Subject: welding robot for our hire fleet

We hire out fenced welding cells to small steel fabricators and need a floor-mounted six-axis arc welding robot for them, 200 a year. Our hirers are new to robots. They run an arm into its end stops at full speed, and leave it standing in grinding dust and spatter. After such a crash our fitter must get it going on site with cheap parts, not a rebuilt arm.

It must carry 6 kg at the tool flange, with moments of 12, 12 and 6 N m on the last three axes, and reach 1425 mm from the swing axis to the wrist centre. We want at least 150° of swing each way, 150°/s on the first three axes, 300°/s on the others, and a return to a taught point within 0.2 mm. It welds with 1.0 mm wire at 290 A and 60 % duty. The torch cable mustn't hang outside the forearm, where it snags in jigs. A five-minute change of the backup battery mustn't lose the axis positions.

Our floor plates have four M16 threads on a 300 mm square. The base with its plugs in must stay within 700 × 400 mm, and our hoist lifts 250 kg. The cabinet's two cables end in Han 16 B plugs. Wire comes on ISO 544 S300 spools, 15 kg when full. Our torch mounts need a hollow flange with a 44 mm bore, a 62 h7 spigot 6 mm high, eight M4 threads on a 56 mm circle and one 4 mm pin.

The arm with feeder and torch, without its cabinet, should cost no more than 16,000 euros to build. The maker is a jobbing foundry with a machine shop and a sheet-metal shop. It sends light-alloy castings out for heat treatment, and at this volume there is no money for permanent moulds or dies.

---

**From the wrist inwards**

The worst case at rest is the arm stretched out level with 6 kg on it. The reach fixes the lengths. I put the shoulder 160 mm in front of the swing axis and 435 up, then a 600 lower arm. The forearm is 640 long, on a line 180 above the elbow axis: 160 + 600 + √(640² + 180²) = 1425 mm. The 180 rise lets the torch cable run straight along the forearm's axis, over the elbow's motor and reducer.

For the loads I estimate 30 kg for the lower arm, 23 for the elbow, 13 for the forearm and 3 for the wrist.

- Bend: the 12 N m asked, plus about 3 for the wrist's own weight, makes 15. A 100 W motor through 80:1 gives 0.32 × 80 × 0.7 = 17.9; I rate it at 17.5.
- Roll: about 16 N m, against 35.
- Twist: 6 N m, against 10.5.
- Elbow: 13 × 0.4 + 3 × 0.7 + 6 × 0.84 = 12.3 kg m forward and about 7.4 upward, so 9.81 × √(12.3² + 7.4²) = 141 N m, against 230.
- Shoulder: 9.81 × (30 × 0.3 + 45 × 0.6 + 14.4) = 494 N m, against 600.

Axes 1 to 3 are geared 121:1. The motors turn at up to 4500 rpm, so 4500 × 6 / 121 = 223°/s is there, and I rate them at 175, 175 and 185. One arc minute at full reach is 0.41 mm, so the 0.2 mm target rules out ordinary planetary gearboxes. I take cycloidal reducers for axes 1 to 3 and strain wave units for the wrist.

**What rides where**

A parallel link could keep the elbow's drive down on the turret. That drive weighs 7 kg, so the link would save 7 × 0.6 × 9.81 = 41 N m at the shoulder, which has 106 to spare. It would cost a second bar with its bearings and some elbow travel. The motor goes on the elbow.

The spool is another matter. A full one on the elbow adds 15 × 0.6 × 9.81 = 88 N m, which leaves the shoulder 18. It rides on the turret, on 70 mm spacers that keep it clear of the elbow's sweep. The feeder does sit on the elbow, so the torch cable is short and crosses neither shoulder nor elbow.

That cable is 24 mm thick and runs inside the forearm and wrist. Around it, in axis 4, go a 36 mm tube and four 5 mm motor leads, which need a 50 mm way. Ordinary hollow strain wave units of these sizes have bores of 36 and 29, so axes 4 and 6 take large-bore units of 55 and 41. The cable ends in a rotary connection at the collision sensor, so roll and twist don't wind it up.

The forearm tilts axis 4 by an estimated 180 N m at the elbow's rated torque. The reducer's own bearing allows about 129. A crossed roller bearing, 78 × 146 × 16, carries the forearm instead, and a steel drum round the reducer joins the two.

Two motor trunks, 18 and 15 mm thick, come up through the middle of axis 1 in a 38 mm liner. The swing motor therefore stands beside the axis and drives a 21:78 spur pair into a hollow reducer. The trunks are loose greased cores, gripped over half a metre apart, so 165° of swing twists them by about 300° a metre.

**Iron below the elbow, aluminium above**

At 200 a year with no money for dies, the links are sand castings with 1.5° of draft and 3 mm to machine off. The base is grey iron; turret and lower arm are ductile iron. An aluminium lower arm would take about 40 N m off the shoulder, but at the same shape it would have less than half the stiffness. The 250 kg hoist allows iron. Elbow, forearm and wrist housing are A356-T6, because their weight counts at every axis below; these three castings go out for heat treatment.

Two castings are laid out so that the bores that must lie parallel or in line share a set-up: both hubs of the lower arm, and both seats of the bend axis. A dowel clocks each link on its reducer. On axes 1 to 4 it stands in a radial slot, so the pilot alone centres the joint.

The price also settles the small parts. Flat covers and brackets are cut by laser, few of them bent. Both wrist motors, their plates, their cross shafts and all four wrist pulleys are alike. Motors, reducers, bearings, feeder and torch are bought.

**A crash should cost a pin**

On axis 1 an S355 pin with a 24 mm shank hangs from the turret on a 125 mm radius and meets a cast lug in the base. Peak torque pushes with 1225 / 0.125 = 9.8 kN. A polyurethane sleeve on the pin's neck takes slow overruns. In a crash the lug reaches the shank's end, 35 mm below the turret, and the shank bends from 24³/6 × 345 MPa / 35 mm = 23 kN. The lug, 49 × 31 mm at its root, then has about 90 MPa there; its grade of iron must be set to outlast a pin from the strong end of S355 too. The fitter turns the arm to 90°, undoes one M8 screw through the column's window and takes the pin out by a hatch in the base.

The shoulder meets two buffers on one-shot honeycomb dampers. They give way at 21 kN, and 17 mm of crush takes 21 × 17 = 357 J, against about 350 in a crash at full speed. With a range to 135° the arm would strike a flat floor at about 127°, before its buffer, so the range ends at 112° and the buffer is met at 113.5°. The damper's whole 19 mm and some 3 mm of squeezed buffer, on a 128 mm radius, let the arm go 9.8° further. The elbow's round lug is then still 435 − 600 × 0.55 − 74 = 31 mm off the floor. The elbow has a pin like the swing's, with a 16 mm neck that bends.

**Dust, current and lost zeros**

Lip seals and O-rings close the grease rooms. Felts close the gaps round the forearm's root and the roll tube. The torch tube keeps the dust that comes in with the cable out of the wrist motors' room. The feeder stands on a phenolic pad and bushes, the sensor in a phenolic sleeve, and the spool and the wire's conduit on plastic holders, so welding current can't cross a bearing.

Two lithium cells and a small board hang under a lid on the base. While the cells are out, a 1.5 F capacitor feeds the encoders: 0.6 mA × 600 s / 1.5 F = 0.24 V lost in ten minutes.

**Putting it together**

The turret, with reducer and stop pin in it, goes onto the base. Then come the swing motor, the shoulder drive and the lower arm. The wrist is built into the forearm on a bench, and each wrist belt goes on together with its two pulleys, because it won't pass over their flanges. Elbow, forearm, covers and welding gear follow. To change the roll belt, feeder and rear covers come off and the four wrist leads are unplugged; the forearm stays shut. Zeros are set with a 4 mm key in paired notches.

**Against the brief**

- Payload and wrist moments: met at rest on every axis; bend is the tightest, 15 of 17.5 N m.
- Reach: met to the nearest millimetre, at 1424.8 mm.
- Swing: met, 165° each way.
- Speeds: met; the slowest are 175°/s on axes 1 and 2, and 330°/s on axis 4.
- Return within 0.2 mm: to be tested.
- Welding current: the 50 mm² cable is good for about 310 A at 60 % beside the other lines, 7 % over the 290 asked. That rests on an estimated derating, so its heating in the arm must be measured. The duty of the 350 A torch and rotary connection is to be tested.
- Torch cable inside the forearm: met, though for the last 240 mm it lies between the forearm's two sides, open above and below. It keeps a radius of three diameters up to 80° of wrist bend; beyond that it bends tighter, and it is a wear part whose life there must be tested.
- Battery change: not shown yet. Five minutes cost 0.12 V, but the encoders' lowest backup voltage must be checked against old cells, less the drop over the board's diode and resistors.
- Crash repair: on axes 1 to 3 the parts are small and reachable; the energies are to be tested. At the shoulder's forward end the buffer comes before the floor, by the sum above. Axes 4 to 6 have no hard stops and rely on the controller's limits. With lost zeros axis 4 could wind up the wrist leads; a stop for it, or enough slack, has still to be worked out.
- Grinding dust and spatter: to be tested.
- Base: met, 570 × 340 mm with plugs.
- Floor plate, plugs, spool and tool flange: met, with M16 bolts on a 300 mm square, two Han 16 B, a 50 mm hub for S300 and every flange size as asked.
- Mass: I budgeted 159 kg, and the links now add up to about 183, or 195 with a full spool. That is over my budget but inside the hoist's 250; to be weighed.
- Cost: not costed; all parts must be priced against the 16,000 euros before release. Sand castings, flat laser-cut parts, shared wrist parts and bought drives serve it.

Some weak spots stay open. The elbow lifts only 145°, because the cable sleeve enters it in the plane of the lower arm; at that end the sleeve's loop is down to a 53 mm radius, 6.6 times the thickest lead, so leads made to flex that tightly must be chosen. The shoulder goes only 112° forward, for the floor's sake, so the elbow can't come lower than 210 mm. That costs some low poses, but not the reach along the floor: the stretched arm has its wrist centre down there at 110°. The sizes and ratings of the two large-bore reducers and the roll bearing must be checked against the catalogue before ordering.

design.py (build123d, millimetres) builds the pieces and their assembly, and ends with product, the parts list, where each made piece names the folder of its shop programs. Its other words: bodies: what moves as one, the first standing still; joins: how the copies of a body hold; joints: a tree, each at 0 in the pose drawn; stops: copies that meet at the end of a range; couples: gears, screws, belts and cables; cables: drawn only; order: each copy with the way it comes from, and how far; show: about six seconds of the product at work; stands: false if it is held, hung or bolted down; mounted: what a wall, door or bench holds; part_of: the larger machine; yearly: how many are made in a year; spec: the ratings, loads, sizes and flows of such a product; drives: what moves each axis; tools: tool points with their payload. Part 1 of 7:

FILE: design.py
"""Six-axis arc welding robot with a hollow wrist: 6 kg payload, 1425 mm reach."""

import functools
import math
from bisect import bisect
from itertools import accumulate
from typing import NamedTuple

from build123d import *


# ---------------------------------------------------------------- Axes
SHOULDER_X, SHOULDER_Z = 160, 435  # axis 2, from axis 1 and the floor
ARM_LENGTH = 600  # axis 2 to axis 3
ELBOW_RISE = 180  # axis 3 to axis 4
FOREARM_LENGTH = 640  # axis 3 to the wrist centre
SWING, SHOULDER, ELBOW, ROLL, BEND, TWIST = -5, -11.5, 22, 12, 38, -55
RANGES = {"swing": (-165, 165), "shoulder": (-75, 112), "elbow": (-145, 83), "roll": (-180, 180), "bend": (-130, 130), "twist": (-360, 360)}
OVERRUN = 1.5  # the hard stops of axes 1 to 3 meet this far past both ends of each range
# The robot works in a fenced cell. The shoulder ends at 112, so that the elbow clears a flat floor even with the crash damper crushed.

# ---------------------------------------------------------------- Shop sizes
DRAFT, STOCK, BLEND, LEAD_IN, PLAY, SLIP = 1.5, 3, 6, 0.5, 0.1, 0.02
LEAN = math.tan(math.radians(DRAFT))
KEYWAY_DEPTH, KEY_PROUD = {3: 1.4, 5: 2.3, 6: 2.8}, {3: 1.2, 5: 2, 6: 2.5}  # DIN 6885 by the key's width: the way in the hub, and the key above its shaft
O_RING_LEAD = (2, 30)  # length and angle of the lead-in of a bore that an O-ring enters
NOTCH_W, NOTCH_DEPTH = 4, 2  # each axis has two zero notches, which a 4 mm key lines up in the calibration pose
ZERO_PLATE, ZERO_FLAT = (12, 22, 1.5), 14  # glued on when the zeros are set: two, with the notches of axis 4, lie in milled flats, and one on the fork is read against the wrist's leg
DRILL_POINT = 0.3  # height of a 118 degree point, in diameters
PITCH = {3: 0.5, 4: 0.7, 5: 0.8, 6: 1, 8: 1.25, 10: 1.5, 12: 1.75, 16: 2}
TAP_DRILL = {3: 2.5, 4: 3.3, 5: 4.2, 6: 5, 8: 6.8, 10: 8.5, 12: 10.2}
CLEARANCE = {3: 3.4, 4: 4.5, 5: 5.5, 6: 6.6, 8: 9, 10: 11, 16: 18}
CAP_HEAD = {3: (5.5, 2.5), 4: (7, 3), 5: (8.5, 4), 6: (10, 5), 8: (13, 6), 10: (16, 8)}  # ISO 4762: head, key
HEX_HEAD = {8: (13, 5.3), 10: (16, 6.4), 16: (24, 10)}  # ISO 4017: across flats, height
BUTTON_HEAD = {3: (5.7, 1.65, 2), 4: (7.6, 2.2, 2.5), 5: (9.5, 2.75, 3), 6: (10.5, 3.3, 4)}  # ISO 7380: head, height, key


class Holes(NamedTuple):
    """Like features on places whose z points out of the metal. drill, tap, ream, seat, gland and slot go down by depth; face clears that much above."""

    kind: str
    d: float
    depth: float
    places: list
    length: float = 0  # of a slot, between its centres along x
    pitch: float = 0  # of a fine thread


class Servo(NamedTuple):
    """A servo motor by the standard sizes of its frame: flange face on z = 0, shaft along +z, sockets toward +x."""

    frame: float
    length: float
    flange: float
    pilot: float
    pilot_h: float
    pcd: float
    screw: int
    shaft: float
    shaft_l: float
    key: float
    cap: float


class Cycloid(NamedTuple):
    """A cycloidal reducer by the sizes usual for its class: the case's seat on z = 0, the output toward +z."""

    outer: float
    flange: float
    pilot: float
    pilot_l: float
    case_pcd: float
    case_screws: int
    case_screw: int
    carrier: float
    nose: float
    carrier_pcd: float
    carrier_screw: int
    motor_face: float
    ratio: float


class Bearing(NamedTuple):
    bore: float
    outer: float
    width: float


X, Y, Z = Vector(1, 0, 0), Vector(0, 1, 0), Vector(0, 0, 1)
FLIP = Rot(180, 0, 0)


def facing(way, x=0, y=0, z=0):
    """A place whose z points that way."""
    return Location(Plane((x, y, z), x_dir=Y if abs(way.X) else X, z_dir=way))


def up(place, h):
    return place * Pos(0, 0, h)


def lifted(places, h):
    return [up(place, h) for place in places]


def bolt_circle(place, count, pcd, start=0):
    return [place * Rot(0, 0, start + 360 * k / count) * Pos(pcd / 2, 0) for k in range(count)]


def bolt_square(place, w, h):
    return [place * Pos(i * w / 2, j * h / 2) for i, j in ((1, 1), (-1, 1), (-1, -1), (1, -1))]


def polar(r, degrees):
    return r * math.cos(math.radians(degrees)), r * math.sin(math.radians(degrees))


def notch(place, length, depth=NOTCH_DEPTH):
    return Holes("slot", NOTCH_W, depth, [place], length)


def zero_flat(place):
    """For a zero plate whose notch opens toward the x of the place."""
    return Holes("slot", ZERO_FLAT, ZERO_PLATE[2], [place * Rot(0, 0, 90)], ZERO_PLATE[1])


def dowel_hole(face, dowel, pcd, angle):
    """Clocks a link on its reducer; the pin is pressed in here, and slides into the reducer."""
    d, _, sunk = dowel
    return Holes("ream", d - 2 * RING_PRESS, sunk, bolt_circle(face, 1, pcd, angle))


def dowel_slot(face, dowel, pcd, angle):
    """Clocks a link on the pin that stands in its reducer. The slot lies along the radius, so that the pilot alone centres."""
    d, length, sunk = dowel
    return Holes("slot", d + SLOT_PLAY, length - sunk + SLOT_END_ROOM, bolt_circle(face, 1, pcd, angle), SLOT_FLOAT * d)


# The frame of each link
ON_BASE = Location()
ON_TURRET = Rot(0, 0, SWING)
ON_ARM = ON_TURRET * Pos(SHOULDER_X, 0, SHOULDER_Z) * Rot(0, SHOULDER, 0)
ON_ELBOW = ON_ARM * Pos(0, 0, ARM_LENGTH) * Rot(0, ELBOW, 0)
ON_FOREARM = ON_ELBOW * Pos(0, 0, ELBOW_RISE) * Rot(ROLL, 0, 0)
ON_WRIST = ON_FOREARM * Pos(FOREARM_LENGTH, 0, 0) * Rot(0, BEND, 0)
ON_FLANGE = ON_WRIST * Rot(TWIST, 0, 0)

# ---------------------------------------------------------------- Bought drives
LARGE_SERVO = Servo(130, 178, 12, 110, 6, 145, 8, 22, 55, 6, 84)  # 2 kW
ELBOW_SERVO = Servo(80, 140, 8, 70, 3, 90, 6, 19, 35, 6, 66)  # 750 W
ROLL_SERVO = Servo(60, 110, 7, 50, 3, 70, 5, 14, 30, 5, 50)  # 200 W
WRIST_SERVO = Servo(40, 100, 5, 30, 2.5, 46, 4, 8, 25, 3, 36)  # 100 W
STATOR_END, BRAKE_END, POWER_AT, SIGNAL_AT = 0.6, 0.78, 0.5, 0.89  # shares of a motor's length
SOCKET_D, SOCKET_H, PLUG_RISE, PLUG_REACH = 17, 12, 24, 34  # M17 x 1 sockets and their angled plugs
FLAT_PLUG, FLAT_SOCKET_H = (14, 14, 8), 3  # the latched plugs of the 40 and 60 mm motors
SHOULDER_GEAR = Cycloid(184, 20, 152, 26, 168, 16, 8, 136, 36, 100, 10, -53, 121)
ELBOW_GEAR = Cycloid(140, 14, 112, 26, 126, 12, 6, 98, 26, 72, 8, -52, 121)
SWING_GEAR = Cycloid(222, 20, 182, 10, 208, 8, 10, 140, 58, 112, 10, 0, 32.54)
CARRIER_SCREWS = 8
O_RING_CORD, O_RING_UNDER, O_RING_GROOVE, O_RING_Z = 3, 5, (2.25, 4), -5.5  # bore under the pilot's size; groove depth and width
INPUT_D, INPUT_HEAD, INPUT_SCREW = 35, 14, 6  # the reducer's input gear on the motor shaft
INPUT_SEAL, TUBE_SEAL, TWIST_SEAL, CROSS_SEAL = Bearing(INPUT_D, 47, 7), Bearing(48, 62, 8), Bearing(38, 48, 4), Bearing(10, 14, 3)  # lip seals
BORE_CAP = Bearing(0, INPUT_D + 2, 7)  # shuts the grease into the reducers of axes 2 and 3
RUBBER_PRESS = 0.3  # what a seal's rim is larger than its seat, and its lip smaller than its shaft
B688, B6901, B6809, B6812 = Bearing(8, 16, 5), Bearing(12, 24, 6), Bearing(45, 58, 7), Bearing(60, 78, 10)
BELT_PITCH, BELT_WIDTH, BELT_BACK, PITCH_LINE, GROOVE_D, GROOVE_DEPTH = 5, 9, 1.8, 0.57, 3, 2.1  # HTD 5M
PULLEY_FACE, PULLEY_RIM, PULLEY_HUB = 11, 1, 6
LARGE_DOWEL, SMALL_DOWEL, DOWEL_ANGLE = (8, 16, 8), (4, 10, 6), 180 / CARRIER_SCREWS  # ISO 2338: size, length, and how deep it is pressed in
SLOT_PLAY, SLOT_END_ROOM, SLOT_FLOAT = 0.04, 0.5, 0.25  # the room of a dowel in its slot on axes 1 to 4: across, under its end, and along the radius in diameters
KEY, KEY_L = 3, 8  # DIN 6885 A, on the wrist's shafts; as wide as on its motors' 8 mm shafts, so that all four pulleys are alike

# ---------------------------------------------------------------- Hard stops
# Axis 1: a mild steel pin, sunk in a bored seat, meets a low lug of the base. The sleeve on its neck takes a slow overrun.
# In a crash the lug meets the end of its shank, which bends before the iron breaks; the pin is then replaced through the hatch.
SWING_PIN_SHANK, SWING_PIN_FREE, SWING_PIN_LEAD = (24, 38), 35, 1.5  # its size and what is sunk; what stands free to bend; the lead-in for the sleeve
STOP_D, STOP_NECK, STOP_L, STOP_EDGE = 28, 16, 26, 1  # the polyurethane sleeve, and the neck that it is glued on
STOP_TAP, STOP_WASHER = (8, 18), (21, 8.4, 4)  # a screw on a DIN 7349 washer draws each pin into its seat
# Axis 3: the same sleeve on the slim neck of a mild steel pin, whose thick shank lies deep in the aluminium. Peak torque brings 8.4 kN.
# The neck gives way at 14 to 19 kN, and spends the 55 J of a crash at full speed in 13 degrees; the boss then has 115 MPa of tension, and yields at 170. The pin is replaced.
ELBOW_PIN_SHANK, ELBOW_PIN_RELIEF = (24, 50), 4  # the shank ends under the mouth of its seat
# Axis 2: a pad on the arm meets a buffer full-face; peak torque and gravity bring 15 kN, 12 MPa on the buffer.
# The crash damper under it gives way at 21 kN, spends the 350 J of a crash at full speed, rotor and fall included, in 17 of its 19 mm, and is replaced.
# Both dampers stand on one wedge of the turret, which then has at most 90 MPa round its root, and the arm's pads 140; their iron yields at 250 or more.
BUFFER_D, BUFFER_H, DAMPER_H, DAMPER_STUD, BUFFER_R, BUFFER_Y = 40, 40, 30, (8, 14), 128, -82  # the buffer's height is that of both
ARM_PAD_ANGLES, ARM_PAD, ARM_PAD_TOP, ARM_RIB = (-52, 20), (106, 148, 26), -65, (14, -75)  # faces from upright; radii and thickness; y; the rib's width and y
WEDGE, WEDGE_TOP, WEDGE_WEB = (104, 152, 14), -102, (80, -60)  # radii, and the thickness of its tips; y; the web's inner radius and y
HANDS = (1, -1)  # back and forward, or up and down

# ---------------------------------------------------------------- Base
FOOT_SQUARE, FOOT_PAD, FOOT_WAIST, FOOT_H, ANCHOR_SQUARE, ANCHOR, DOWEL_SPAN = 340, 58, 162, 20, 300, 16, 250
DRUM_R, BASE_TOP, BASE_WALL, DISC_UNDER = 156, 166, 8, 168
BOX_REAR, BOX_FRONT, BOX_HALF, NECK_HALF, BOX_TOP = -275, -195, 150, 110, 160
DECK_UNDER, DECK_TOP, DECK_BOSS_R, DECK_RIBS = 92, 104, 78, (30, 66, 114, 270, 330)
CARRIER_SEAT, CARRIER_UNDER, CARRIER_PILOT = 110, 88, 3
SWING_STOP_R, SWING_LUG, SWING_LUG_STEP = 125, (94, 141), (115, 134)  # pin circle; the lug's inner radius and top; radius and height of its step under the reducer's screws
SWING_LUG_CORNER, SWING_LUG_ROUND = 6, 4  # its upright edges; its crown and its root
SWING_LUG_HALF = polar(SWING_STOP_R, RANGES["swing"][1] + OVERRUN)[1] - STOP_D / 2 + LEAN * (DISC_UNDER - SWING_PIN_FREE - STOP_L - DECK_TOP + 2)  # at its root
# With the turret at 90 the stop pin stands behind a hatch in the drum. Its screw is undone through the column's window; it drops through a notch in the deck, and is tilted out.
HATCH_OPENING, HATCH_Z, HATCH_PAD, HATCH_COVER, HATCH_PITCH, DECK_NOTCH = (56, 94), 109, (88, 160, 163), (78, 104, 1.5), (68, 84), 36  # the pad's width, its y at the feet, and its top
PANEL_T, PANEL_W, PANEL_H, PANEL_Z, PANEL_OPENING = 4, 288, 148, 82, (256, 116)
LID_T, LID_X, LID_SIZE, LID_OPENING = 1.5, -233, (76, 214), (48, 180)
HAN_Y, HAN_PITCH, HAN_CUTOUT, HAN_FLANGE, HAN_H, HOOD = (-28, -98), (32, 103), (35, 82), (43, 113, 5), 29, (43, 94, 70)  # Han 16 B
BOARD_SIZE, BOARD_R, BOARD_T, BOARD_PITCH, BOARD_HOLE, BOARD_Y, BOARD_POST = (42, 70), 2, 1.6, (32, 60), 3.2, 48, 8
BATTERY_PLUG_AT, HEADER_AT = 22, -20  # along the board
PACK_SIZE, PACK_Y, PACK_PITCH = (36, 62, 18), -42, 72  # two ER14505 cells in a holder
SWING_TUBE_D, SWING_TUBE_BORE, SWING_TUBE_TOP, SWING_TUBE_COLLAR = 48, 42, 252, (51, 4)
SWING_LINER_BORE, SWING_LINER_SEAT, SWING_LINER_COLLAR, SWING_LINER_NOSE = 38, (42.5, 20), (47, 3), 3  # the nose stands out under the tube
WHEEL_PRESS, TUBE_PRESS, NECK_PRESS = 0.04, 0.08, 0.04  # interference of the twist wheel, the swing tube (H7/u6) and its liner, and the twist tube (H7/s6)
RING_PRESS, SMALL_RING_PRESS = 0.01, 0.006  # of pins and turning bearing rings (k5), and of the 8 mm rings; the standing rings slide in

BASE_REAR = facing(-X, BOX_REAR, 0, PANEL_Z)
BASE_HATCH = facing(Z, LID_X, 0, BOX_TOP)
PIN_HATCH = facing(Y, 0, HATCH_PAD[1], FOOT_H) * Rot(DRAFT, 0, 0) * Pos(0, FOOT_H - HATCH_Z)
ANCHORS, ANCHOR_WASHER = bolt_square(Pos(0, 0, FOOT_H), ANCHOR_SQUARE, ANCHOR_SQUARE), (30, 17, 3)  # ISO 7089
ANCHOR_GRIP = FOOT_H + ANCHOR_WASHER[2]  # the bolts are drawn down to the floor; 22 more are in the cell's floor plate
ANCHOR_HOLES = Holes("drill", CLEARANCE[ANCHOR], FOOT_H + 2, bolt_square(FLIP, ANCHOR_SQUARE, ANCHOR_SQUARE))
BASE_DOWELS = Holes("ream", 12, FOOT_H + 2, [FLIP * Pos(ANCHOR_SQUARE / 2, s * DOWEL_SPAN / 2) for s in (1, -1)])
LIFTING_TAPS = Holes("tap", 10, FOOT_H + 4, bolt_square(FLIP, DOWEL_SPAN, ANCHOR_SQUARE))  # four upright DIN 580 eyes, 170 kg each at 45 degrees, carry the folded robot
BASE_NOTCH = notch(Rot(0, 0, 90) * Pos(DRUM_R - BASE_WALL, 0, BASE_TOP), 12)
DECK_UNDERSIDE = Holes("face", 2 * DECK_BOSS_R - 12, STOCK + 0.5, [facing(-Z, z=CARRIER_UNDER)])
DECK_FACE = Holes("face", 2 * DECK_BOSS_R + 6, STOCK + 1, [Pos(0, 0, CARRIER_SEAT + CARRIER_PILOT)])
DECK_PILOT = Holes("seat", SWING_GEAR.carrier, CARRIER_PILOT, DECK_FACE.places)
DECK_BORE = Holes("seat", SWING_TUBE_D, CARRIER_SEAT - CARRIER_UNDER + 1, DECK_UNDERSIDE.places)
DECK_HOLES = Holes("drill", CLEARANCE[SWING_GEAR.carrier_screw], CARRIER_SEAT - CARRIER_UNDER + 1, bolt_circle(Pos(0, 0, CARRIER_SEAT), CARRIER_SCREWS, SWING_GEAR.carrier_pcd))
DECK_DRAINS = Holes("drill", 8, DECK_TOP - DECK_UNDER + 2, bolt_circle(Pos(0, 0, DECK_TOP), 4, 220, 45))
DECK_DOWEL = dowel_slot(Pos(0, 0, CARRIER_SEAT), LARGE_DOWEL, SWING_GEAR.carrier_pcd, DOWEL_ANGLE)
# Each grease room has a plug to fill and one to vent; every plug has a head, and is tightened on a copper washer on a machined face. Axis 4 is sealed for life.
GREASE_PLUG, PLUG_WASHER, SMALL_PLUG, SMALL_PLUG_WASHER = 10, (14, 10.2, 1), (6, 8), (10, 6.2, 1)  # on top of the shoulder, and in the wrist, as size and length
SCREW_PLUG, SCREW_PLUG_HEAD, SCREW_PLUG_WASHER = (8, 1, 8), (12, 3, 4), (12, 8.2, 1)  # DIN 908: size, pitch and length; collar, its height and key
DRAIN_R, DRAIN_NIPPLE, DRAIN_HOSE, PANEL_DRAIN_AT = 34, (14, 8, 14), 8, (70, 42)  # old grease leaves axis 1 at the bottom, by a hose to the panel; hexagon, thread and tail
DECK_DRAIN = Holes("tap", GREASE_PLUG, CARRIER_SEAT - CARRIER_UNDER + 4, [facing(-Z, 0, DRAIN_R, CARRIER_UNDER)])
PANEL_DRAIN = Holes("tap", GREASE_PLUG, PANEL_T + 3, [Pos(-PANEL_DRAIN_AT[0], PANEL_DRAIN_AT[1] - PANEL_Z, PANEL_T)])
PANEL_TAPS = Holes("tap", 5, 10, [BASE_REAR * Pos(u * (PANEL_W / 2 - 8), v * (PANEL_H / 2 - 8)) for u in (-1, -1 / 3, 1 / 3, 1) for v in (-1, 1)])
LID_TAPS = Holes("tap", 4, 9, bolt_square(BASE_HATCH, LID_SIZE[0] - 16, LID_SIZE[1] - 16))
HATCH_TAPS = Holes("tap", 4, 8, bolt_square(PIN_HATCH, *HATCH_PITCH))
HAN_PLACES = [Pos(-y, 0, PANEL_T) for y in HAN_Y]  # on the panel
HAN_TAPS = Holes("tap", 4, PANEL_T + 1.5, [p for place in HAN_PLACES for p in bolt_square(place, *HAN_PITCH)])
DECK_RING_D = 89  # middle of the O-ring under the reducer, inside its screws
EARTH_AT = facing(-Z, *polar(60, 202.5), CARRIER_UNDER) * Rot(0, 0, 90)
TRUNK_POST_AT = Pos(-216, -52, BASE_WALL + 1) * Rot(0, 0, -71)  # on the floor of the connector box, under the battery lid
EARTH_TAP, TRUNK_POST_TAP = Holes("tap", 5, 12, [EARTH_AT]), Holes("tap", 5, BASE_WALL + 3, [up(TRUNK_POST_AT, -BASE_WALL - 1) * FLIP])
LUG_T, CLIP_T, TRUNK_POST, TRUNK_REACH = 0.8, 2, (12, 5.3, 60), (33, -33)  # the earth's ring terminal; the clamp of both trunks, with a loop on each side of its post
# The trunks have no jacket and no common screen: they are loose, fine-stranded cores and screened pairs, greased, in two slack fabric sleeves.
# They are gripped only in the connector box and in the junction box, over 0.5 m apart, so that the swing twists them by about 300 degrees a metre, and each core slides on its own.
TRUNKS, CABLE_GRIP = [(18, 8.5), (15, -8)], 0.5  # power and signals, as size and y on axis 1; what a clamp or a seal is smaller than its cable
PANEL_PLACE = BASE_REAR * Rot(0, 0, 180)
BOARD_POSTS = bolt_square(Pos(0, BOARD_Y), *BOARD_PITCH)  # on the lid
PACK_SCREWS = [Pos(0, PACK_Y + s * PACK_PITCH / 2) for s in (1, -1)]

# ---------------------------------------------------------------- Turret
DISC_R, DISC_RIM, DISC_CONE = 170, 185, (108, 203)
DISC_HOLLOW = [(116, 192), (161, 177)]  # the ring groove under the disc, as radius and height
SWING_STOP_BOSS = (22, 32)  # in that groove: its reach from the stop pin, outward and to each side
HOUSING_R, HOUSING_TOP, MOTOR_PAD = 94, 246, 144
SWING_MODULE, SWING_PINION_TEETH, SWING_WHEEL_TEETH, SWING_BACKLASH = 2, 21, 78, 0.1
SWING_CENTRES, SWING_MOTOR_BEARING = SWING_MODULE * (SWING_PINION_TEETH + SWING_WHEEL_TEETH) / 2, 166
CHAMBER_R, CHAMBER_TOP, PINION_ROOM_D, PINION_ROOM_FLOOR = 85, 218, 56, 177
MOTOR_WELL_D, MOTOR_WELL_FLOOR = 100, 200  # cores out the motor's pad above the reducer's screws
WHEEL_Z, WHEEL_W, WHEEL_HUB, WHEEL_PCD, WHEEL_SCREW = 192, 18, (66, 10), 78, 5
PINION_W, PINION_HUB_D, PINION_L, PINION_WASHER = 21, 34, 49, (28, 6.4, 4)  # the pinion stands 1 past the shaft, so that its washer clamps
SWING_BEARING_Z = WHEEL_Z + WHEEL_W + WHEEL_HUB[1]
BARREL_R, BARREL_NEAR, BARREL_FAR, MOTOR_RECESS_R = 102, -65, 22, 91
COLUMN = [(178, 30, 168, -84, 80, 2.8, 0), (212, 58, 165, -70, 68, 3.2, 0), (255, 76, 164, -61, 60, 3.6, 0), (300, 82, 172, -58, 52, 3.8, 0), (335, 80, 192, -57, 30, 4, 0), (368, 92, 212, -56, 14, 4, 0)]  # rows: z, x from and to, y from and to, fullness, parting
COLUMN_ROOM, COLUMN_WINDOW = (94, 150, -44, 40, 214, 308), (-6, 34, 228, 302)
SIDE_BOSS_X, SIDE_BOSS_Z, SIDE_BOSS_Y, SIDE_BOSS_R = (-62, 8), 228, 98, 12


def plug_taps(wall, places):
    return Holes("tap", SCREW_PLUG[0], wall + 3, places, pitch=SCREW_PLUG[1])


SWING_MOTOR_XY = polar(SWING_CENTRES, SWING_MOTOR_BEARING)
SWING_MOTOR = facing(-Z, *SWING_MOTOR_XY, HOUSING_TOP)
SWING_SEAT = Rot(0, 0, SWING_MOTOR_BEARING) * facing(-Z, z=DISC_UNDER)
SHOULDER_SEAT = facing(-Y, SHOULDER_X, BARREL_NEAR, SHOULDER_Z)
SHOULDER_MOTOR = up(SHOULDER_SEAT, SHOULDER_GEAR.motor_face) * Rot(0, 0, 180)
SWING_PILOT = Holes("gland", SWING_GEAR.pilot, SWING_GEAR.pilot_l + 4, [SWING_SEAT])
SWING_CASE_TAPS = Holes("tap", SWING_GEAR.case_screw, 17, bolt_circle(SWING_SEAT, SWING_GEAR.case_screws, SWING_GEAR.case_pcd, 22.5))
SWING_BEARING_SEAT = Holes("seat", B6812.outer, SWING_BEARING_Z + B6812.width - CHAMBER_TOP, [facing(-Z, z=CHAMBER_TOP)])
SWING_STOP_SEAT = Holes("seat", *SWING_PIN_SHANK, [facing(-Z, SWING_STOP_R, 0, DISC_UNDER)])
SWING_STOP_HOLE = Holes("drill", CLEARANCE[STOP_TAP[0]], COLUMN_ROOM[4] - DISC_UNDER - SWING_STOP_SEAT.depth + STOCK, lifted(SWING_STOP_SEAT.places, -SWING_STOP_SEAT.depth))
DISC_NOTCH = notch(Rot(0, 0, 90) * facing(-Z, DISC_R - 4, 0, DISC_UNDER), 12)
SWING_MOTOR_PILOT = Holes("seat", LARGE_SERVO.pilot, LARGE_SERVO.pilot_h + 1, [SWING_MOTOR * FLIP])
SWING_MOTOR_TAPS = Holes("tap", LARGE_SERVO.screw, 15, bolt_circle(SWING_MOTOR * FLIP, 4, LARGE_SERVO.pcd, 45))
TUBE_SEAL_SEAT = Holes("seat", TUBE_SEAL.outer, TUBE_SEAL.width, [Pos(0, 0, HOUSING_TOP)])
SHOULDER_FACE = Holes("face", 2 * BARREL_R + 4, BARREL_NEAR - WEDGE_TOP + STOCK + 1, [SHOULDER_SEAT])  # it also clears the inner side of the buffers' wedge
SHOULDER_PILOT = Holes("gland", SHOULDER_GEAR.pilot, SHOULDER_GEAR.pilot_l + 2, [SHOULDER_SEAT])
SHOULDER_CASE_TAPS = Holes("tap", SHOULDER_GEAR.case_screw, 17, bolt_circle(SHOULDER_SEAT, SHOULDER_GEAR.case_screws, SHOULDER_GEAR.case_pcd))
SHOULDER_MOTOR_FACE = Holes("face", 2 * MOTOR_RECESS_R - 6, STOCK + 1, [SHOULDER_MOTOR * FLIP])
SHOULDER_MOTOR_PILOT = Holes("seat", LARGE_SERVO.pilot, LARGE_SERVO.pilot_h + 1, SHOULDER_MOTOR_FACE.places)
SHOULDER_SEAL_SEAT = Holes("seat", INPUT_SEAL.outer, INPUT_SEAL.width + 1, lifted(SHOULDER_MOTOR_FACE.places, -SHOULDER_MOTOR_PILOT.depth))
SHOULDER_MOTOR_TAPS = Holes("tap", LARGE_SERVO.screw, 15, bolt_circle(SHOULDER_MOTOR * FLIP, 4, LARGE_SERVO.pcd, 45))
BOX_PADS, SPOOL_PADS = (Holes("face", 2 * SIDE_BOSS_R + 4, STOCK + 1, [facing(Y * s, x, s * SIDE_BOSS_Y, SIDE_BOSS_Z) for x in SIDE_BOSS_X]) for s in (-1, 1))
BOX_TAPS, SPOOL_TAPS = Holes("tap", 6, 12, BOX_PADS.places), Holes("tap", 8, 20, SPOOL_PADS.places)
BUFFER_FRAMES = [facing(-Y, SHOULDER_X, 0, SHOULDER_Z) * Rot(0, 0, 90 - pad - end + hand * OVERRUN) for pad, end, hand in zip(ARM_PAD_ANGLES, RANGES["shoulder"], HANDS)]  # x runs along the pad's face as it meets
DAMPER_TAPS = Holes("tap", DAMPER_STUD[0], DAMPER_STUD[1] + 2, [frame * Pos(BUFFER_R, hand * BUFFER_H, -BUFFER_Y) * Rot(hand * (90 - DRAFT), 0, 0) for frame, hand in zip(BUFFER_FRAMES, HANDS)])
SHOULDER_MARK, ELBOW_MARK = 16, 12  # where the zero notches of axes 2 and 3 lie, from upright
BARREL_NOTCH = notch(SHOULDER_SEAT * Rot(0, 0, 90 - SHOULDER_MARK) * Pos(BARREL_R - 2, 0), 8)
SHOULDER_GREASE_SPOT = Holes("face", 26, 6, [Pos(SHOULDER_X - 16.5, BARREL_NEAR + 27, SHOULDER_Z + BARREL_R - 5)])
SHOULDER_GREASE = Holes("tap", GREASE_PLUG, 29, SHOULDER_GREASE_SPOT.places)
SWING_GREASE = plug_taps(HOUSING_TOP - CHAMBER_TOP, [Pos(-8, s * 62, HOUSING_TOP) for s in (-1, 1)])
SHOULDER_DRAIN = plug_taps(-SHOULDER_GEAR.motor_face - SHOULDER_PILOT.depth, [facing(Y, SHOULDER_X, SHOULDER_MOTOR.position.Y, SHOULDER_Z - 71.5)])

# Junction box and wire spool on the turret
JBOX_X, JBOX_Z, JBOX_DEPTH, JBOX_T = (-108, 42), (212, 328), 80, 2
JBOX_TAB, JBOX_INLET, JBOX_CORNER = (70, 36), (-20, 299, 66, 40), 0.2  # cable tie tab; x, z, width and height of the inlet; the gap in each corner, shut with seam sealer
ENTRY_SIZE, ENTRY_PITCH = (88, 50, 12), (78, 30)  # the split frame that seals and grips the cables in the inlet
ENTRY_WAYS = [(-12, 309, TRUNKS[0][0]), (-12, 290, TRUNKS[1][0]), (-46, 311, 9), (-32, 311, 7), (5, 306, 9), (5, 290, 7)]  # x, z and size of the trunks and of the leads of axes 1 and 2
GASKET_W, GASKET_T, GASKET_SQUEEZE = 7, 3, 1  # under the cover
JBOX_TOP = JBOX_DEPTH + GASKET_T - GASKET_SQUEEZE
JBOX_POSTS = [(x, z) for x in (JBOX_X[0] + 13, JBOX_X[1] - 13) for z in (JBOX_Z[0] + 13, JBOX_Z[1] - 13)]
SLEEVE_D, SLEEVE_HOLE, SLEEVE_OUT = 36, 42, (-140, 252)
FITTING_L, FITTING_FLANGE, FITTING_PITCH, FITTING_BORE, FITTING_BELL = 20, (48, 4), 56, 33, (45, 8)  # the flanged, bell-mouthed glands at both ends of the sleeve
BOX_PORT = facing(X, JBOX_X[1], *SLEEVE_OUT) * Rot(0, 0, 45)
BLOCK_SIZE, BLOCK_PITCH, BLOCK_AT, BLOCK_MODULES = (90, 26, 50), 70, (-35, 250), 6  # harness connector block
SPOOL_AT, SPOOL_PLATE_T, SPOOL_SPACER = (-307, 435), 12, (24, 9, 70)  # the spacers set the bracket outside the sweep of the elbow
SPOOL_D, SPOOL_W, SPOOL_WIRE_D, SPOOL_BORE, SPOOL_HUB_D, SPOOL_PIN = 300, 100, 186, 50.5, 50, (44.5, 10)  # ISO 544 S300 spool; its driving hole as radius and size
GUIDE_AT, GUIDE_L = (-470, 540), 44  # the insulating holder of the wire conduit

# ---------------------------------------------------------------- Lower arm
ARM_MID, ARM_WALL = -149, 8
LOWER_HUB_R, UPPER_HUB_R = 86, 66
ARM_ROWS = [(-LOWER_HUB_R, -LOWER_HUB_R, LOWER_HUB_R, -42, 44, 7, 0), (30, -87, 84, -42, 44, 7, 0), (95, -90, 62, -41, 42, 6.5, 0), (160, -98, 31, -40, 41, 6, 0), (225, -106, 3, -39, 39, 5.5, 0), (300, -109, -13, -38, 38, 5, 0),
            (380, -108, -12, -37, 37, 5, 0), (460, -99, 4, -37, 37, 5, 0), (530, -82, 33, -37, 37, 5, 0), (575, -70, 60, -37, 37, 6, 0),
            (ARM_LENGTH + UPPER_HUB_R, -UPPER_HUB_R, UPPER_HUB_R, -37, 37, 6, 0)]  # rows: z, x from and to, y from and to about ARM_MID, fullness, parting
LOWER_RECESS, UPPER_RECESS = [(0, 0, 64), (-38, 104, 30)], [(0, ARM_LENGTH, 47), (-44, 508, 28)]  # keyhole mouths where the harness enters
CLIP_AT, SLEEVE_CLIP, SUPPLY_CLIP = (-18, -125, 70), (SLEEVE_D - 2 * CABLE_GRIP, 27), (22, 18)  # one screw holds the clips of the sleeve and of the three welding lines, each as bore and reach
# The welding lines keep out of the sleeve: they climb beside it for 0.2 m, and leave the arm by a gland in its inner side, below the elbow's sweep
SUPPLIES = [(14, (4.5, 0), (6, 0)), (8, (-6.2, -4.1), (-7, -5)), (8, (-6.2, 4.1), (-7, 5))]  # current, control and gas: size, place in the clip, and place in the gland
GLAND_AT, GLAND_FLANGE, GLAND_PITCH = (-44, -108, 270), (40, 4), 50
ARM_CLAMP_AT, ARM_CLAMP_GRIP, ARM_SPARE_AT = (-48, -185, 466), 9, (-92, -184, 229)  # the screw of the sleeve's clamp inside the arm, and one for the user's cables
NOSE, NOSE_RAMP, NOSE_H = [(-34, 0), (8, 0, 3), (7, 14, 6), (-10, 46), (-26, 46)], 28, 36  # the two noses that the elbow's stop pin meets: outline from the face, its slant and its height over the parting; they stand in view
LOWER_HUB_PILOT, UPPER_HUB_PILOT, LOWER_HUB_GRIP, UPPER_HUB_GRIP = 4, 3, 20, 18

# ---------------------------------------------------------------- Elbow
ELBOW_FRONT, ELBOW_R, ELBOW_REAR_R, ELBOW_WALL = 158, 88, 63, 7
ELBOW_BARREL = [(ELBOW_REAR_R - 2, -8), (85, 66, 160), (ELBOW_R, ELBOW_FRONT + 8)]  # radius, x, blend
LUG_R, LUG_NEAR, LUG_FAR, LUG_RECESS_R = 72, -86, 10, 58
GUSSET, GUSSET_WEB, GUSSET_NEAR = [(0, 0, LUG_R - 2), (128, 82, 20), (100, 95, 10)], (-3, 104, 50, 104, 8), -38
LUG_WEB, LUG_WEB_NEAR = [(-3, 50, 4), (62, 10, 4), (84, 18, 4), (88, 70, 4), (88, 90, 4), (-3, 90, 4)], -82  # fills the wedges between lug, cheek and the stop pin's boss
CHEEK = [(0, 134, 222, 50), (-70, 118, 213, 55), (-108, 90, 200, 62)]  # the boxed near side: y, front, top, bottom at the front
CHEEK_SILL, REAR_SILL = 76, 75
MOTOR_BAY = [(0, 88, 12), (130, 102, 20), (130, 172, 20), (10, 214, 22)]  # y, z, radius
TOP_PAD = (92, 146, 30, 273)  # x from and to, half width, top
BULKHEAD, BULKHEAD_BORE, BULKHEAD_BOSS, BULKHEAD_SPIGOT = (56, 68), 72, 108, 3
ROLL_PILOT_D, ROLL_FIXED_PCD, ROLL_FIXED_SCREW, ROLL_FIXED_GRIP = 78, 92, 5, 11
# The forearm hangs on a crossed roller bearing of its own, between bulkhead and reducer; a steel drum round the reducer joins its outer ring to the forearm.
# With 6 kg it tilts by 90 N m at rest, 180 at the elbow's rated torque and 460 at its peak: 3.5 of the bearing's 22 kN at work, and a static margin of 2.6.
# The drum is ground to the measured length of the reducer, within 0.01, and the outer ring is left to centre itself, so that the two bearings don't fight.
ROLL_BEARING, ROLL_RACE, ROLL_BEARING_SPOT = Bearing(ROLL_PILOT_D, 146, 16), (110, 114, 120), (9.5, 5.4)  # the lands of both rings and the rollers' tips; the counterbores
ROLL_DRUM_BORE, ROLL_DRUM_LIP, ROLL_REAR = 122, 3, BULKHEAD[1] + ROLL_BEARING.width
ROLL_BODY_D, ROLL_BODY_L, ROLL_FLANGE_D, ROLL_FLANGE_T, ROLL_SPIGOT, ROLL_OUT_PCD, ROLL_RATIO = 112, 42, 142, 14, (100, 3), 132, 50  # large-bore strain wave
ROLL_SHAFT_D, ROLL_SHAFT_L, ROLL_BORE, ROLL_CAM_D, ROLL_PULLEY_X, ROLL_PULLEY_PCD = 68, 42, 55, 80, 26, 62
ROLL_TEETH, ROLL_MOTOR_TEETH, ROLL_MOTOR_AT, ROLL_MOTOR_X, ROLL_PLATE_T = 48, 30, (107, 141), 37, 5
ROLL_PLATE_POSTS = [(92, 98), (124, 99), (92, 185)]
ROLL_TUBE_D, ROLL_TUBE_BORE, ROLL_TUBE_END, ROLL_TUBE_FLANGE, ROLL_TUBE_PRESS = 53, 50, -8, (62, 2), 0.2  # 1 clear of the input shaft, where runout and warmth take 0.25
REAR_COVER_T, REAR_SCREWS = 3, [(-97, 88), (-97, 190), (-22, 231), (22, 229), (60, 207), (110, 193), (139, 93), (70, 87)]
REAR_SPLIT, REAR_GAP = 48, 0.2  # the bay cover comes off alone, for the motor of axis 4 and to tension its belt
# To change that belt, the feeder and both covers come off, and the wrist's four leads are unplugged; it then passes over their ends and both tubes.
WRIST_SOCKET, WRIST_SOCKET_PITCH, LEAD_PLUG, LEAD_PLUG_PITCH = (32, 18, 4), 44, (12, 12), 13  # on the bulkhead, behind the grommet: across, high and its ears
REAR_HOLE, REAR_FELT = 58, (70, ROLL_TUBE_D - 0.4, 3)  # the roll tube turns in this hole, and the felt shuts the gap
WRIST_GROMMET, BAY_GROMMET, GROMMET_OVAL = (-78, 164, 26), (REAR_SPLIT, 104, 26), 3  # y, z and hole; the holes are oval, so that the grommets don't turn
WRIST_WAYS = [(*polar(5, 135 - 90 * k), 5) for k in range(4)]  # place in the grommet, and size: the four leads of the wrist
BAY_WAYS = [(-5, 0, 8), (5, 0, 6)]  # the two leads of axis 3
MOUTH_FELT = (173, 160, 3)  # shuts the gap round the forearm's root
BRACKET_SCREWS = [(-42, 103), (10, 103)]
SLEEVE_IN, SLEEVE_ROOM = (58, 107), 46  # so that the sleeve clears the lower arm through the elbow's range
ELBOW_STOP_AT, ELBOW_STOP_Y, ELBOW_STOP_BOSS, ELBOW_STOP_GRIP = (85, 45), -104, 30, 14  # the pin is drawn into its seat by a screw from the far side
ELBOW_STOP_POCKET, ELBOW_STOP_WAY = 28, 16  # the boss is cored out for that screw and its washer

ELBOW_SEAT = facing(-Y, 0, LUG_NEAR)
ELBOW_MOTOR = up(ELBOW_SEAT, ELBOW_GEAR.motor_face) * Rot(0, 0, 180)
BULKHEAD_SEAT, ROLL_SEAT = (facing(X, x, 0, ELBOW_RISE) for x in (BULKHEAD[1], ROLL_REAR))
SOCKET_SEAT = facing(-X, BULKHEAD[0] - 2, *WRIST_GROMMET[:2])
ROLL_MOTOR = facing(-X, ROLL_MOTOR_X, *ROLL_MOTOR_AT) * Rot(0, 0, 90)
ELBOW_FACE = Holes("face", 2 * LUG_R + 2, LUG_NEAR - ELBOW_STOP_Y + STOCK + 1, [ELBOW_SEAT])
ELBOW_PILOT = Holes("gland", ELBOW_GEAR.pilot, ELBOW_GEAR.pilot_l + 2, [ELBOW_SEAT])
ELBOW_CASE_TAPS = Holes("tap", ELBOW_GEAR.case_screw, 13, bolt_circle(ELBOW_SEAT, ELBOW_GEAR.case_screws, ELBOW_GEAR.case_pcd, 15))
ELBOW_MOTOR_FACE = Holes("face", 2 * LUG_RECESS_R - 6, STOCK + 1, [ELBOW_MOTOR * FLIP])
ELBOW_MOTOR_PILOT = Holes("seat", ELBOW_SERVO.pilot, ELBOW_SERVO.pilot_h + 1, ELBOW_MOTOR_FACE.places)
ELBOW_SEAL_SEAT = Holes("seat", INPUT_SEAL.outer, INPUT_SEAL.width + 1, lifted(ELBOW_MOTOR_FACE.places, -ELBOW_MOTOR_PILOT.depth))
ELBOW_MOTOR_TAPS = Holes("tap", ELBOW_SERVO.screw, 14, bolt_circle(ELBOW_MOTOR * FLIP, 4, ELBOW_SERVO.pcd, 45))
SPIGOT_FACE = Holes("face", ROLL_PILOT_D + 4, STOCK + 1, [up(BULKHEAD_SEAT, BULKHEAD_SPIGOT)])
SHAFT_WAY = Holes("seat", BULKHEAD_BORE, BULKHEAD[1] - BULKHEAD[0] + BULKHEAD_SPIGOT + STOCK, SPIGOT_FACE.places)
ROLL_FIXED_HOLES = Holes("drill", CLEARANCE[ROLL_FIXED_SCREW], BULKHEAD[1] - BULKHEAD[0] + STOCK + 1, bolt_circle(BULKHEAD_SEAT, 8, ROLL_FIXED_PCD))
ROLL_FIXED_SPOTS = Holes("face", 11, STOCK + 2, [up(p, -ROLL_FIXED_GRIP) * FLIP for p in ROLL_FIXED_HOLES.places])
ROLL_POST_FACES = Holes("face", 14, STOCK + 1, [facing(-X, ROLL_MOTOR_X, *p) for p in ROLL_PLATE_POSTS])
ROLL_POST_TAPS = Holes("tap", 5, 13, ROLL_POST_FACES.places)
REAR_TAPS = Holes("tap", 4, 9, [facing(-X, 0, *p) for p in REAR_SCREWS])
BRACKET_TAPS = Holes("tap", 8, 19, [facing(-X, 0, *p) for p in BRACKET_SCREWS])
SLEEVE_PORT = Holes("seat", SLEEVE_HOLE, ELBOW_WALL + 2, [facing(-Y, SLEEVE_IN[0], CHEEK[-1][0], SLEEVE_IN[1]) * Rot(0, 0, -45)])
FITTING_TAPS = Holes("tap", 5, 10, bolt_circle(SLEEVE_PORT.places[0], 2, FITTING_PITCH))
ELBOW_STOP_FACE = Holes("face", STOP_D + 6, STOCK + 1, [facing(-Y, ELBOW_STOP_AT[0], ELBOW_STOP_Y, ELBOW_STOP_AT[1])])
ELBOW_STOP_SEAT = Holes("seat", *ELBOW_PIN_SHANK, ELBOW_STOP_FACE.places)
ELBOW_STOP_SPOT = Holes("face", STOP_WASHER[0] + 1, STOCK + 1, [up(ELBOW_STOP_FACE.places[0], -ELBOW_STOP_SEAT.depth - ELBOW_STOP_GRIP) * FLIP])
CHEEK_NOTCH = notch(facing(-Y, 0, CHEEK[-1][0]) * Rot(0, 0, 90 - ELBOW_MARK) * Pos(LUG_R + 10, 0), 16)
MOUTH_MARK = facing(-Y, ELBOW_FRONT - ZERO_PLATE[0] / 2, -ELBOW_R, ELBOW_RISE)
MOUTH_FLAT = zero_flat(MOUTH_MARK)
ELBOW_GREASE = plug_taps(-ELBOW_GEAR.motor_face - ELBOW_PILOT.depth, bolt_circle(ELBOW_MOTOR * FLIP, 2, 96, 90))
ELBOW_SPARE_SPOT = Holes("face", 18, 2, [facing(-Y, 74, CHEEK[-1][0] + 1.5, 176)])
ELBOW_SPARE_TAP = Holes("tap", 10, 16, ELBOW_SPARE_SPOT.places)  # for the user's hose holder, and blanked until then; not for lifting
SOCKET_TAPS = Holes("tap", 4, 8, bolt_circle(SOCKET_SEAT, 2, WRIST_SOCKET_PITCH, 90))

# Wire feeder
SHELF_T, SHELF_Z, SHELF_REAR, SHELF_Y, SHELF_FLANGE_Y, SHELF_FLANGE_TOP = 6, 76, -222, (-100, 26), (-58, 26), 121
FEEDER_X, FEEDER_MOTOR_Z, FEEDER_MOTOR_R, FEEDER_PAD_T, FEEDER_BASE = -128, 172, 70, 6, (150, 96, 8)
FEEDER_SCREWS = [(FEEDER_X + u, -34 + v) for u in (-58, 58) for v in (-32, 32)]
FEEDER_KNOBS = [(FEEDER_X - 34, -20), (FEEDER_X + 50, -20)]
VALVE_AT, VALVE_PITCH = (-176, -93), 40
FEEDER_Z = SHELF_Z + SHELF_T + FEEDER_PAD_T

# ---------------------------------------------------------------- Forearm
FOREARM_REAR, SPIGOT_R, ROOT_R, ROOT_START, FOREARM_WALL = ROLL_REAR + ROLL_BODY_L + ROLL_FLANGE_T, 74, 87, 161, 7
BELLY = [(ROOT_R, 285, 260), (52, 394)]  # radius, x, blend
HUB_R, SIDE_Y, TRAY_Y, DEEP_TRAY_Y, DEEP_TRAY_X = 54, 90, 83, 64, (404, 496)
BEAM_LINE = [(380, -507, -500), (FOREARM_LENGTH, 0, HUB_R), (262, -408, 500)]  # underside, hub and top, as circles x, z, radius
FOREARM_SIDE = [(174, 0, 8), *BEAM_LINE, (226, 70, 22), (176, 36, 10)]

COVER_SIDE = [(234, 14.5, 22), *BEAM_LINE[:2], (262, -408, 500), (234, 69.6, 22)]
FOREARM_TAPER = (166, 44, 212)  # in plan: from x, at this half width, to the full width at x
WINDOW_START, WINDOW_HALF, FORK_START, FORK_HALF, BOSS_R, BOSS_Y = 390, 56, 518, 73, 46, -48  # the step into the fork is straight, so that it leaves the sand
COVER_Y, COVER_WALL, COVER_BEVEL, COVER_GRIP = 110, 4.5, 13, 6
COVER_SCREWS = [(283, 83), (403, 73), (530, 59), (672, 32), (652, -44), (530, -20), (403, 1), (262, 1)]
WRIST_MOTOR_Z, BEND_MOTOR_X, TWIST_MOTOR_X, WRIST_PLATE_Y, WRIST_TEETH = 50, 324, 268, 79, 20
WRIST_PLATE, WRIST_PLATE_PITCH, MOTOR_WINDOW, PULLEY_Y = (80, 46, 4), (66, 32), (50, 58), 86
BEND_SEAT_Y, BEND_BODY_D, BEND_FLANGE_D, BEND_FLANGE_T, BEND_PCD, BEND_RATIO = -62, 63, 79, 8, 71, 80  # size 17 strain wave
BEND_OUT_D, BEND_OUT_Y, BEND_CUP_Y, BEND_CUP_D, BEND_OUT_PCD, BEND_OUT_SCREW = 44, -40, -52, 38, 27, 5  # the output is tapped from outside
SHAFT_END_Y, SHAFT_BEARINGS, SHAFT_L, CAP_T = 57, (67, 80), 47, 5  # the two cross shafts
PULLEY_SPACER = (10, B688.bore + PLAY, PULLEY_Y - SHAFT_BEARINGS[1] - B688.width)  # through this ring the pulley bears on the inner ring behind it, and holds its shaft endways
TRUNNION_BEARING_Y = 76
TORCH_TUBE_D, TORCH_TUBE_WALL, TORCH_TUBE_X = 36, 3, (-12, WINDOW_START + 8)  # keeps the torch cable, and the dust that comes with it, out of the motor room
TORCH_TUBE_WAIST, TORCH_TUBE_CONE = 33, 6  # the root bush lies in the waist and holds the tube endways; the cone, as slim at its tip, finds the window bush
ROOT_SEAT_D, ROOT_HOLE, BUSH_T, BUSH_PRESS = 64, 54, 6, 1  # the root bush is shut in a bored seat, between its shoulder and the roll tube's flange
WINDOW_HOLE, WINDOW_WALL, WINDOW_FLAT, WINDOW_LIPS = 44, (WINDOW_START - 10, WINDOW_START - 2), 58, (52, 49, 3)  # the window bush has a lip on each side of this flat wall, the wide one inside
ROOT_BUSH_X, LEAD_R, LEAD_ANGLES = FOREARM_REAR + ROLL_SPIGOT[1] + ROLL_TUBE_FLANGE[1], 21.5, (45, 75, 105, 135)  # the wrist's leads lie between the two tubes

FOREARM_SEAT = facing(-X, FOREARM_REAR)
BEND_SEAT = facing(-Y, FOREARM_LENGTH, BEND_SEAT_Y)
BEND_MOTOR = facing(-Y, BEND_MOTOR_X, -WRIST_PLATE_Y, WRIST_MOTOR_Z) * Rot(0, 0, -90)
TWIST_MOTOR = facing(Y, TWIST_MOTOR_X, WRIST_PLATE_Y, WRIST_MOTOR_Z) * Rot(0, 0, 90)
FOREARM_PILOT = Holes("seat", ROLL_SPIGOT[0], ROLL_SPIGOT[1] + 1, [FOREARM_SEAT])
ROOT_BUSH_SEAT = Holes("seat", ROOT_SEAT_D, ROOT_BUSH_X + BUSH_T - FOREARM_REAR - FOREARM_PILOT.depth, [up(FOREARM_SEAT, -FOREARM_PILOT.depth)])
ROLL_SCREWS = 12
FOREARM_TAPS = Holes("tap", 5, 15, bolt_circle(FOREARM_SEAT, ROLL_SCREWS, ROLL_OUT_PCD))
ROLL_DOWEL_ANGLE, BEND_DOWEL_AT = 15, (34, 30)  # the latter as circle and angle
FOREARM_DOWEL = dowel_slot(FOREARM_SEAT, SMALL_DOWEL, ROLL_OUT_PCD, ROLL_DOWEL_ANGLE)
ROOT_MARK = facing(-Y, ROOT_START + ZERO_PLATE[0] / 2, -ROOT_R) * Rot(0, 0, 180)
ROOT_FLAT = zero_flat(ROOT_MARK)
FORK_MARK = Pos(FOREARM_LENGTH, BOSS_Y - 12) * Rot(0, 24, 0) * Pos(0, 0, BOSS_R + 1.5) * Rot(0, 0, 90)
FORK_NOTCH = notch(facing(Y, FOREARM_LENGTH + HUB_R + 2, SIDE_Y), 4, 12)
BEND_RECESS = Holes("face", BEND_FLANGE_D + 1, SIDE_Y + BEND_SEAT_Y + 1, [BEND_SEAT])
BEND_PILOT = Holes("seat", BEND_BODY_D, BOSS_Y - BEND_SEAT_Y + 1, [BEND_SEAT])
BEND_TAPS = Holes("tap", 4, 9, bolt_circle(BEND_SEAT, 6, BEND_PCD))
TRUNNION_SEAT = Holes("seat", B6809.outer + SLIP / 2, TRAY_Y - FORK_HALF + 1, [facing(Y, FOREARM_LENGTH, TRAY_Y)])  # bored through, in line with the reducer's pilot; the ring floats
NEAR_COVER_TAPS, FAR_COVER_TAPS = (Holes("tap", 4, 11, [facing(Y * s, x, s * SIDE_Y, z) for x, z in COVER_SCREWS]) for s in (-1, 1))
BEND_PLATE_TAPS, TWIST_PLATE_TAPS = (Holes("tap", 4, 9, bolt_square(m * Rot(0, 0, 90), *WRIST_PLATE_PITCH)) for m in (BEND_MOTOR, TWIST_MOTOR))
PLATE_POCKET = (WRIST_PLATE[0] + 8, WRIST_PLATE[1] + 4, 6)

# ---------------------------------------------------------------- Wrist
RING_REAR, RING_JOINT, RING_FRONT, RING_FLOOR = 66, 94, 112, 71
RING = [(45, 0, 26), (0, 0, 64), (-45, 0, 26), (0, 0, 64)]  # y, z, radius
LEG_R, LEG_Y, LEG_DISC_R, LEG_INNER, LEG_FLAT = 17, -42, 32, -29, (20, -31, 10)  # the flat under the output's screws: how far it reaches, its y and its run-out
KNUCKLE_R, KNUCKLE_Y, TRUNNION_PCD = 27, (29, 71), 39
KNUCKLE_CAP, KNUCKLE_CAP_Y = Bearing(0, 32, 5), 30.5  # the knuckle is bored through, so that a straight driver reaches those screws; this cap, painted over, shuts it
TWIST_MODULE, TWIST_PINION_TEETH, TWIST_WHEEL_TEETH, TWIST_BACKLASH, TWIST_GEAR_X, TWIST_GEAR_W = 1, 34, 62, 0.06, 74, 10
TWIST_CENTRES = TWIST_MODULE * (TWIST_PINION_TEETH + TWIST_WHEEL_TEETH) / 2
MITRE_TEETH, MITRE_BACK, MITRE_FRONT, MITRE_HUB = 20, 19, 7, 17  # module 1 mitre gears
LEG_BEARINGS, CLIP_GROOVE = (22, 61), (25.2, 1.3)  # DIN 472, 24 mm
TWIST_BODY_D, TWIST_BODY_L, TWIST_FLANGE_D, TWIST_FLANGE_T, TWIST_PCD, TWIST_RATIO = 88, 24, 109, 6, 98, 30  # large-bore strain wave
TWIST_OUT_D, TWIST_OUT_X, TWIST_OUT_PCD, TWIST_OUT_BORE = 76, 121, 69, 44
TWIST_SLEEVE_D, TWIST_BORE, TWIST_CAM_D = 48, 41, 62
TWIST_TUBE_BORE, TWIST_TUBE_COLLAR = 33, (48, 1.5)
LINER_D, LINER_BORE, LINER_COLLAR, LINER_NOSE = TWIST_TUBE_BORE - 0.4, 28, (43, 1.3), 4  # the nose stands out of the tube
PLATE_DOWEL = (4, 16, 8)  # a round pin locates the wrist plate, and a diamond pin clocks it, its lands square to the line between them
DIAMOND_LAND, DIAMOND_FLANK, DIAMOND_UNDER = 0.8, 30, 0.01  # the width of a land, the slant of the flanks, and what the g6 head is under size
FLANGE_D, FLANGE_REAR, FLANGE_FACE = 80, 119, 127
FLANGE_BORE, FLANGE_SPIGOT, FLANGE_PCD = 44, (62, 6), 56  # hollow tool flange: 62 h7 spigot, 8 x M4 on 56, one 4 H7 pin

RING_SEAT, TWIST_SEAT = facing(X, RING_JOINT), facing(X, RING_FRONT)
LEG_AXIS, KNUCKLE_SEAT, LEG_SEAT = facing(X, 0, TWIST_CENTRES), facing(Y, 0, KNUCKLE_Y[1]), facing(-Y, 0, LEG_Y)
GEAR_CHAMBER = Holes("seat", TWIST_BODY_D, RING_JOINT - RING_FLOOR, [RING_SEAT])
PINION_POCKET = Holes("face", 38, RING_JOINT - RING_FLOOR + 1, [up(LEG_AXIS, RING_FLOOR)])
LEG_SEAT_BORE = Holes("seat", B6901.outer + SLIP / 2, RING_FLOOR - LEG_BEARINGS[0], PINION_POCKET.places)
LEG_THROAT = Holes("face", B6901.outer - 2, LEG_BEARINGS[0] - 3, [up(LEG_AXIS, 4)])
RING_TAPS = Holes("tap", 4, 11, bolt_circle(RING_SEAT, 4, 104, 45))
RING_DOWELS = Holes("ream", PLATE_DOWEL[0] - 2 * RING_PRESS, PLATE_DOWEL[2], bolt_circle(RING_SEAT, 2, 104, 90))
TWIST_SEAL_SEAT = Holes("seat", TWIST_SEAL.outer, TWIST_SEAL.width - 1, [facing(X, RING_FLOOR)])
KNUCKLE_FACE = Holes("face", 2 * KNUCKLE_R + 4, STOCK + 2, [KNUCKLE_SEAT])
KNUCKLE_BORE = Holes("seat", KNUCKLE_CAP.outer, KNUCKLE_Y[1] - KNUCKLE_Y[0] + 2, [KNUCKLE_SEAT])
KNUCKLE_TAPS = Holes("tap", 3, 9, bolt_circle(KNUCKLE_SEAT, 4, TRUNNION_PCD, 45))
LEG_FACE = Holes("face", 2 * LEG_DISC_R + 6, STOCK + 2, [LEG_SEAT])
LEG_PILOT = Holes("seat", BEND_OUT_D, BEND_OUT_Y - LEG_Y, [LEG_SEAT])
LEG_HOLES = Holes("drill", CLEARANCE[BEND_OUT_SCREW], LEG_INNER - BEND_OUT_Y + 1, bolt_circle(up(LEG_SEAT, -LEG_PILOT.depth), 6, BEND_OUT_PCD))
LEG_DOWEL = dowel_hole(up(LEG_SEAT, -LEG_PILOT.depth), SMALL_DOWEL, *BEND_DOWEL_AT)
RING_NOTCH = notch(facing(Y, RING_REAR - 1, RING[0][0] + RING[0][2]), 6)
KNUCKLE_GREASE = Holes("tap", SMALL_PLUG[0], KNUCKLE_R - KNUCKLE_BORE.d / 2 + 2, [facing(-Z, 0, TWIST_CENTRES, 2 - KNUCKLE_R)])  # grease goes in at the mitre gears, down the leg, and out at the ring
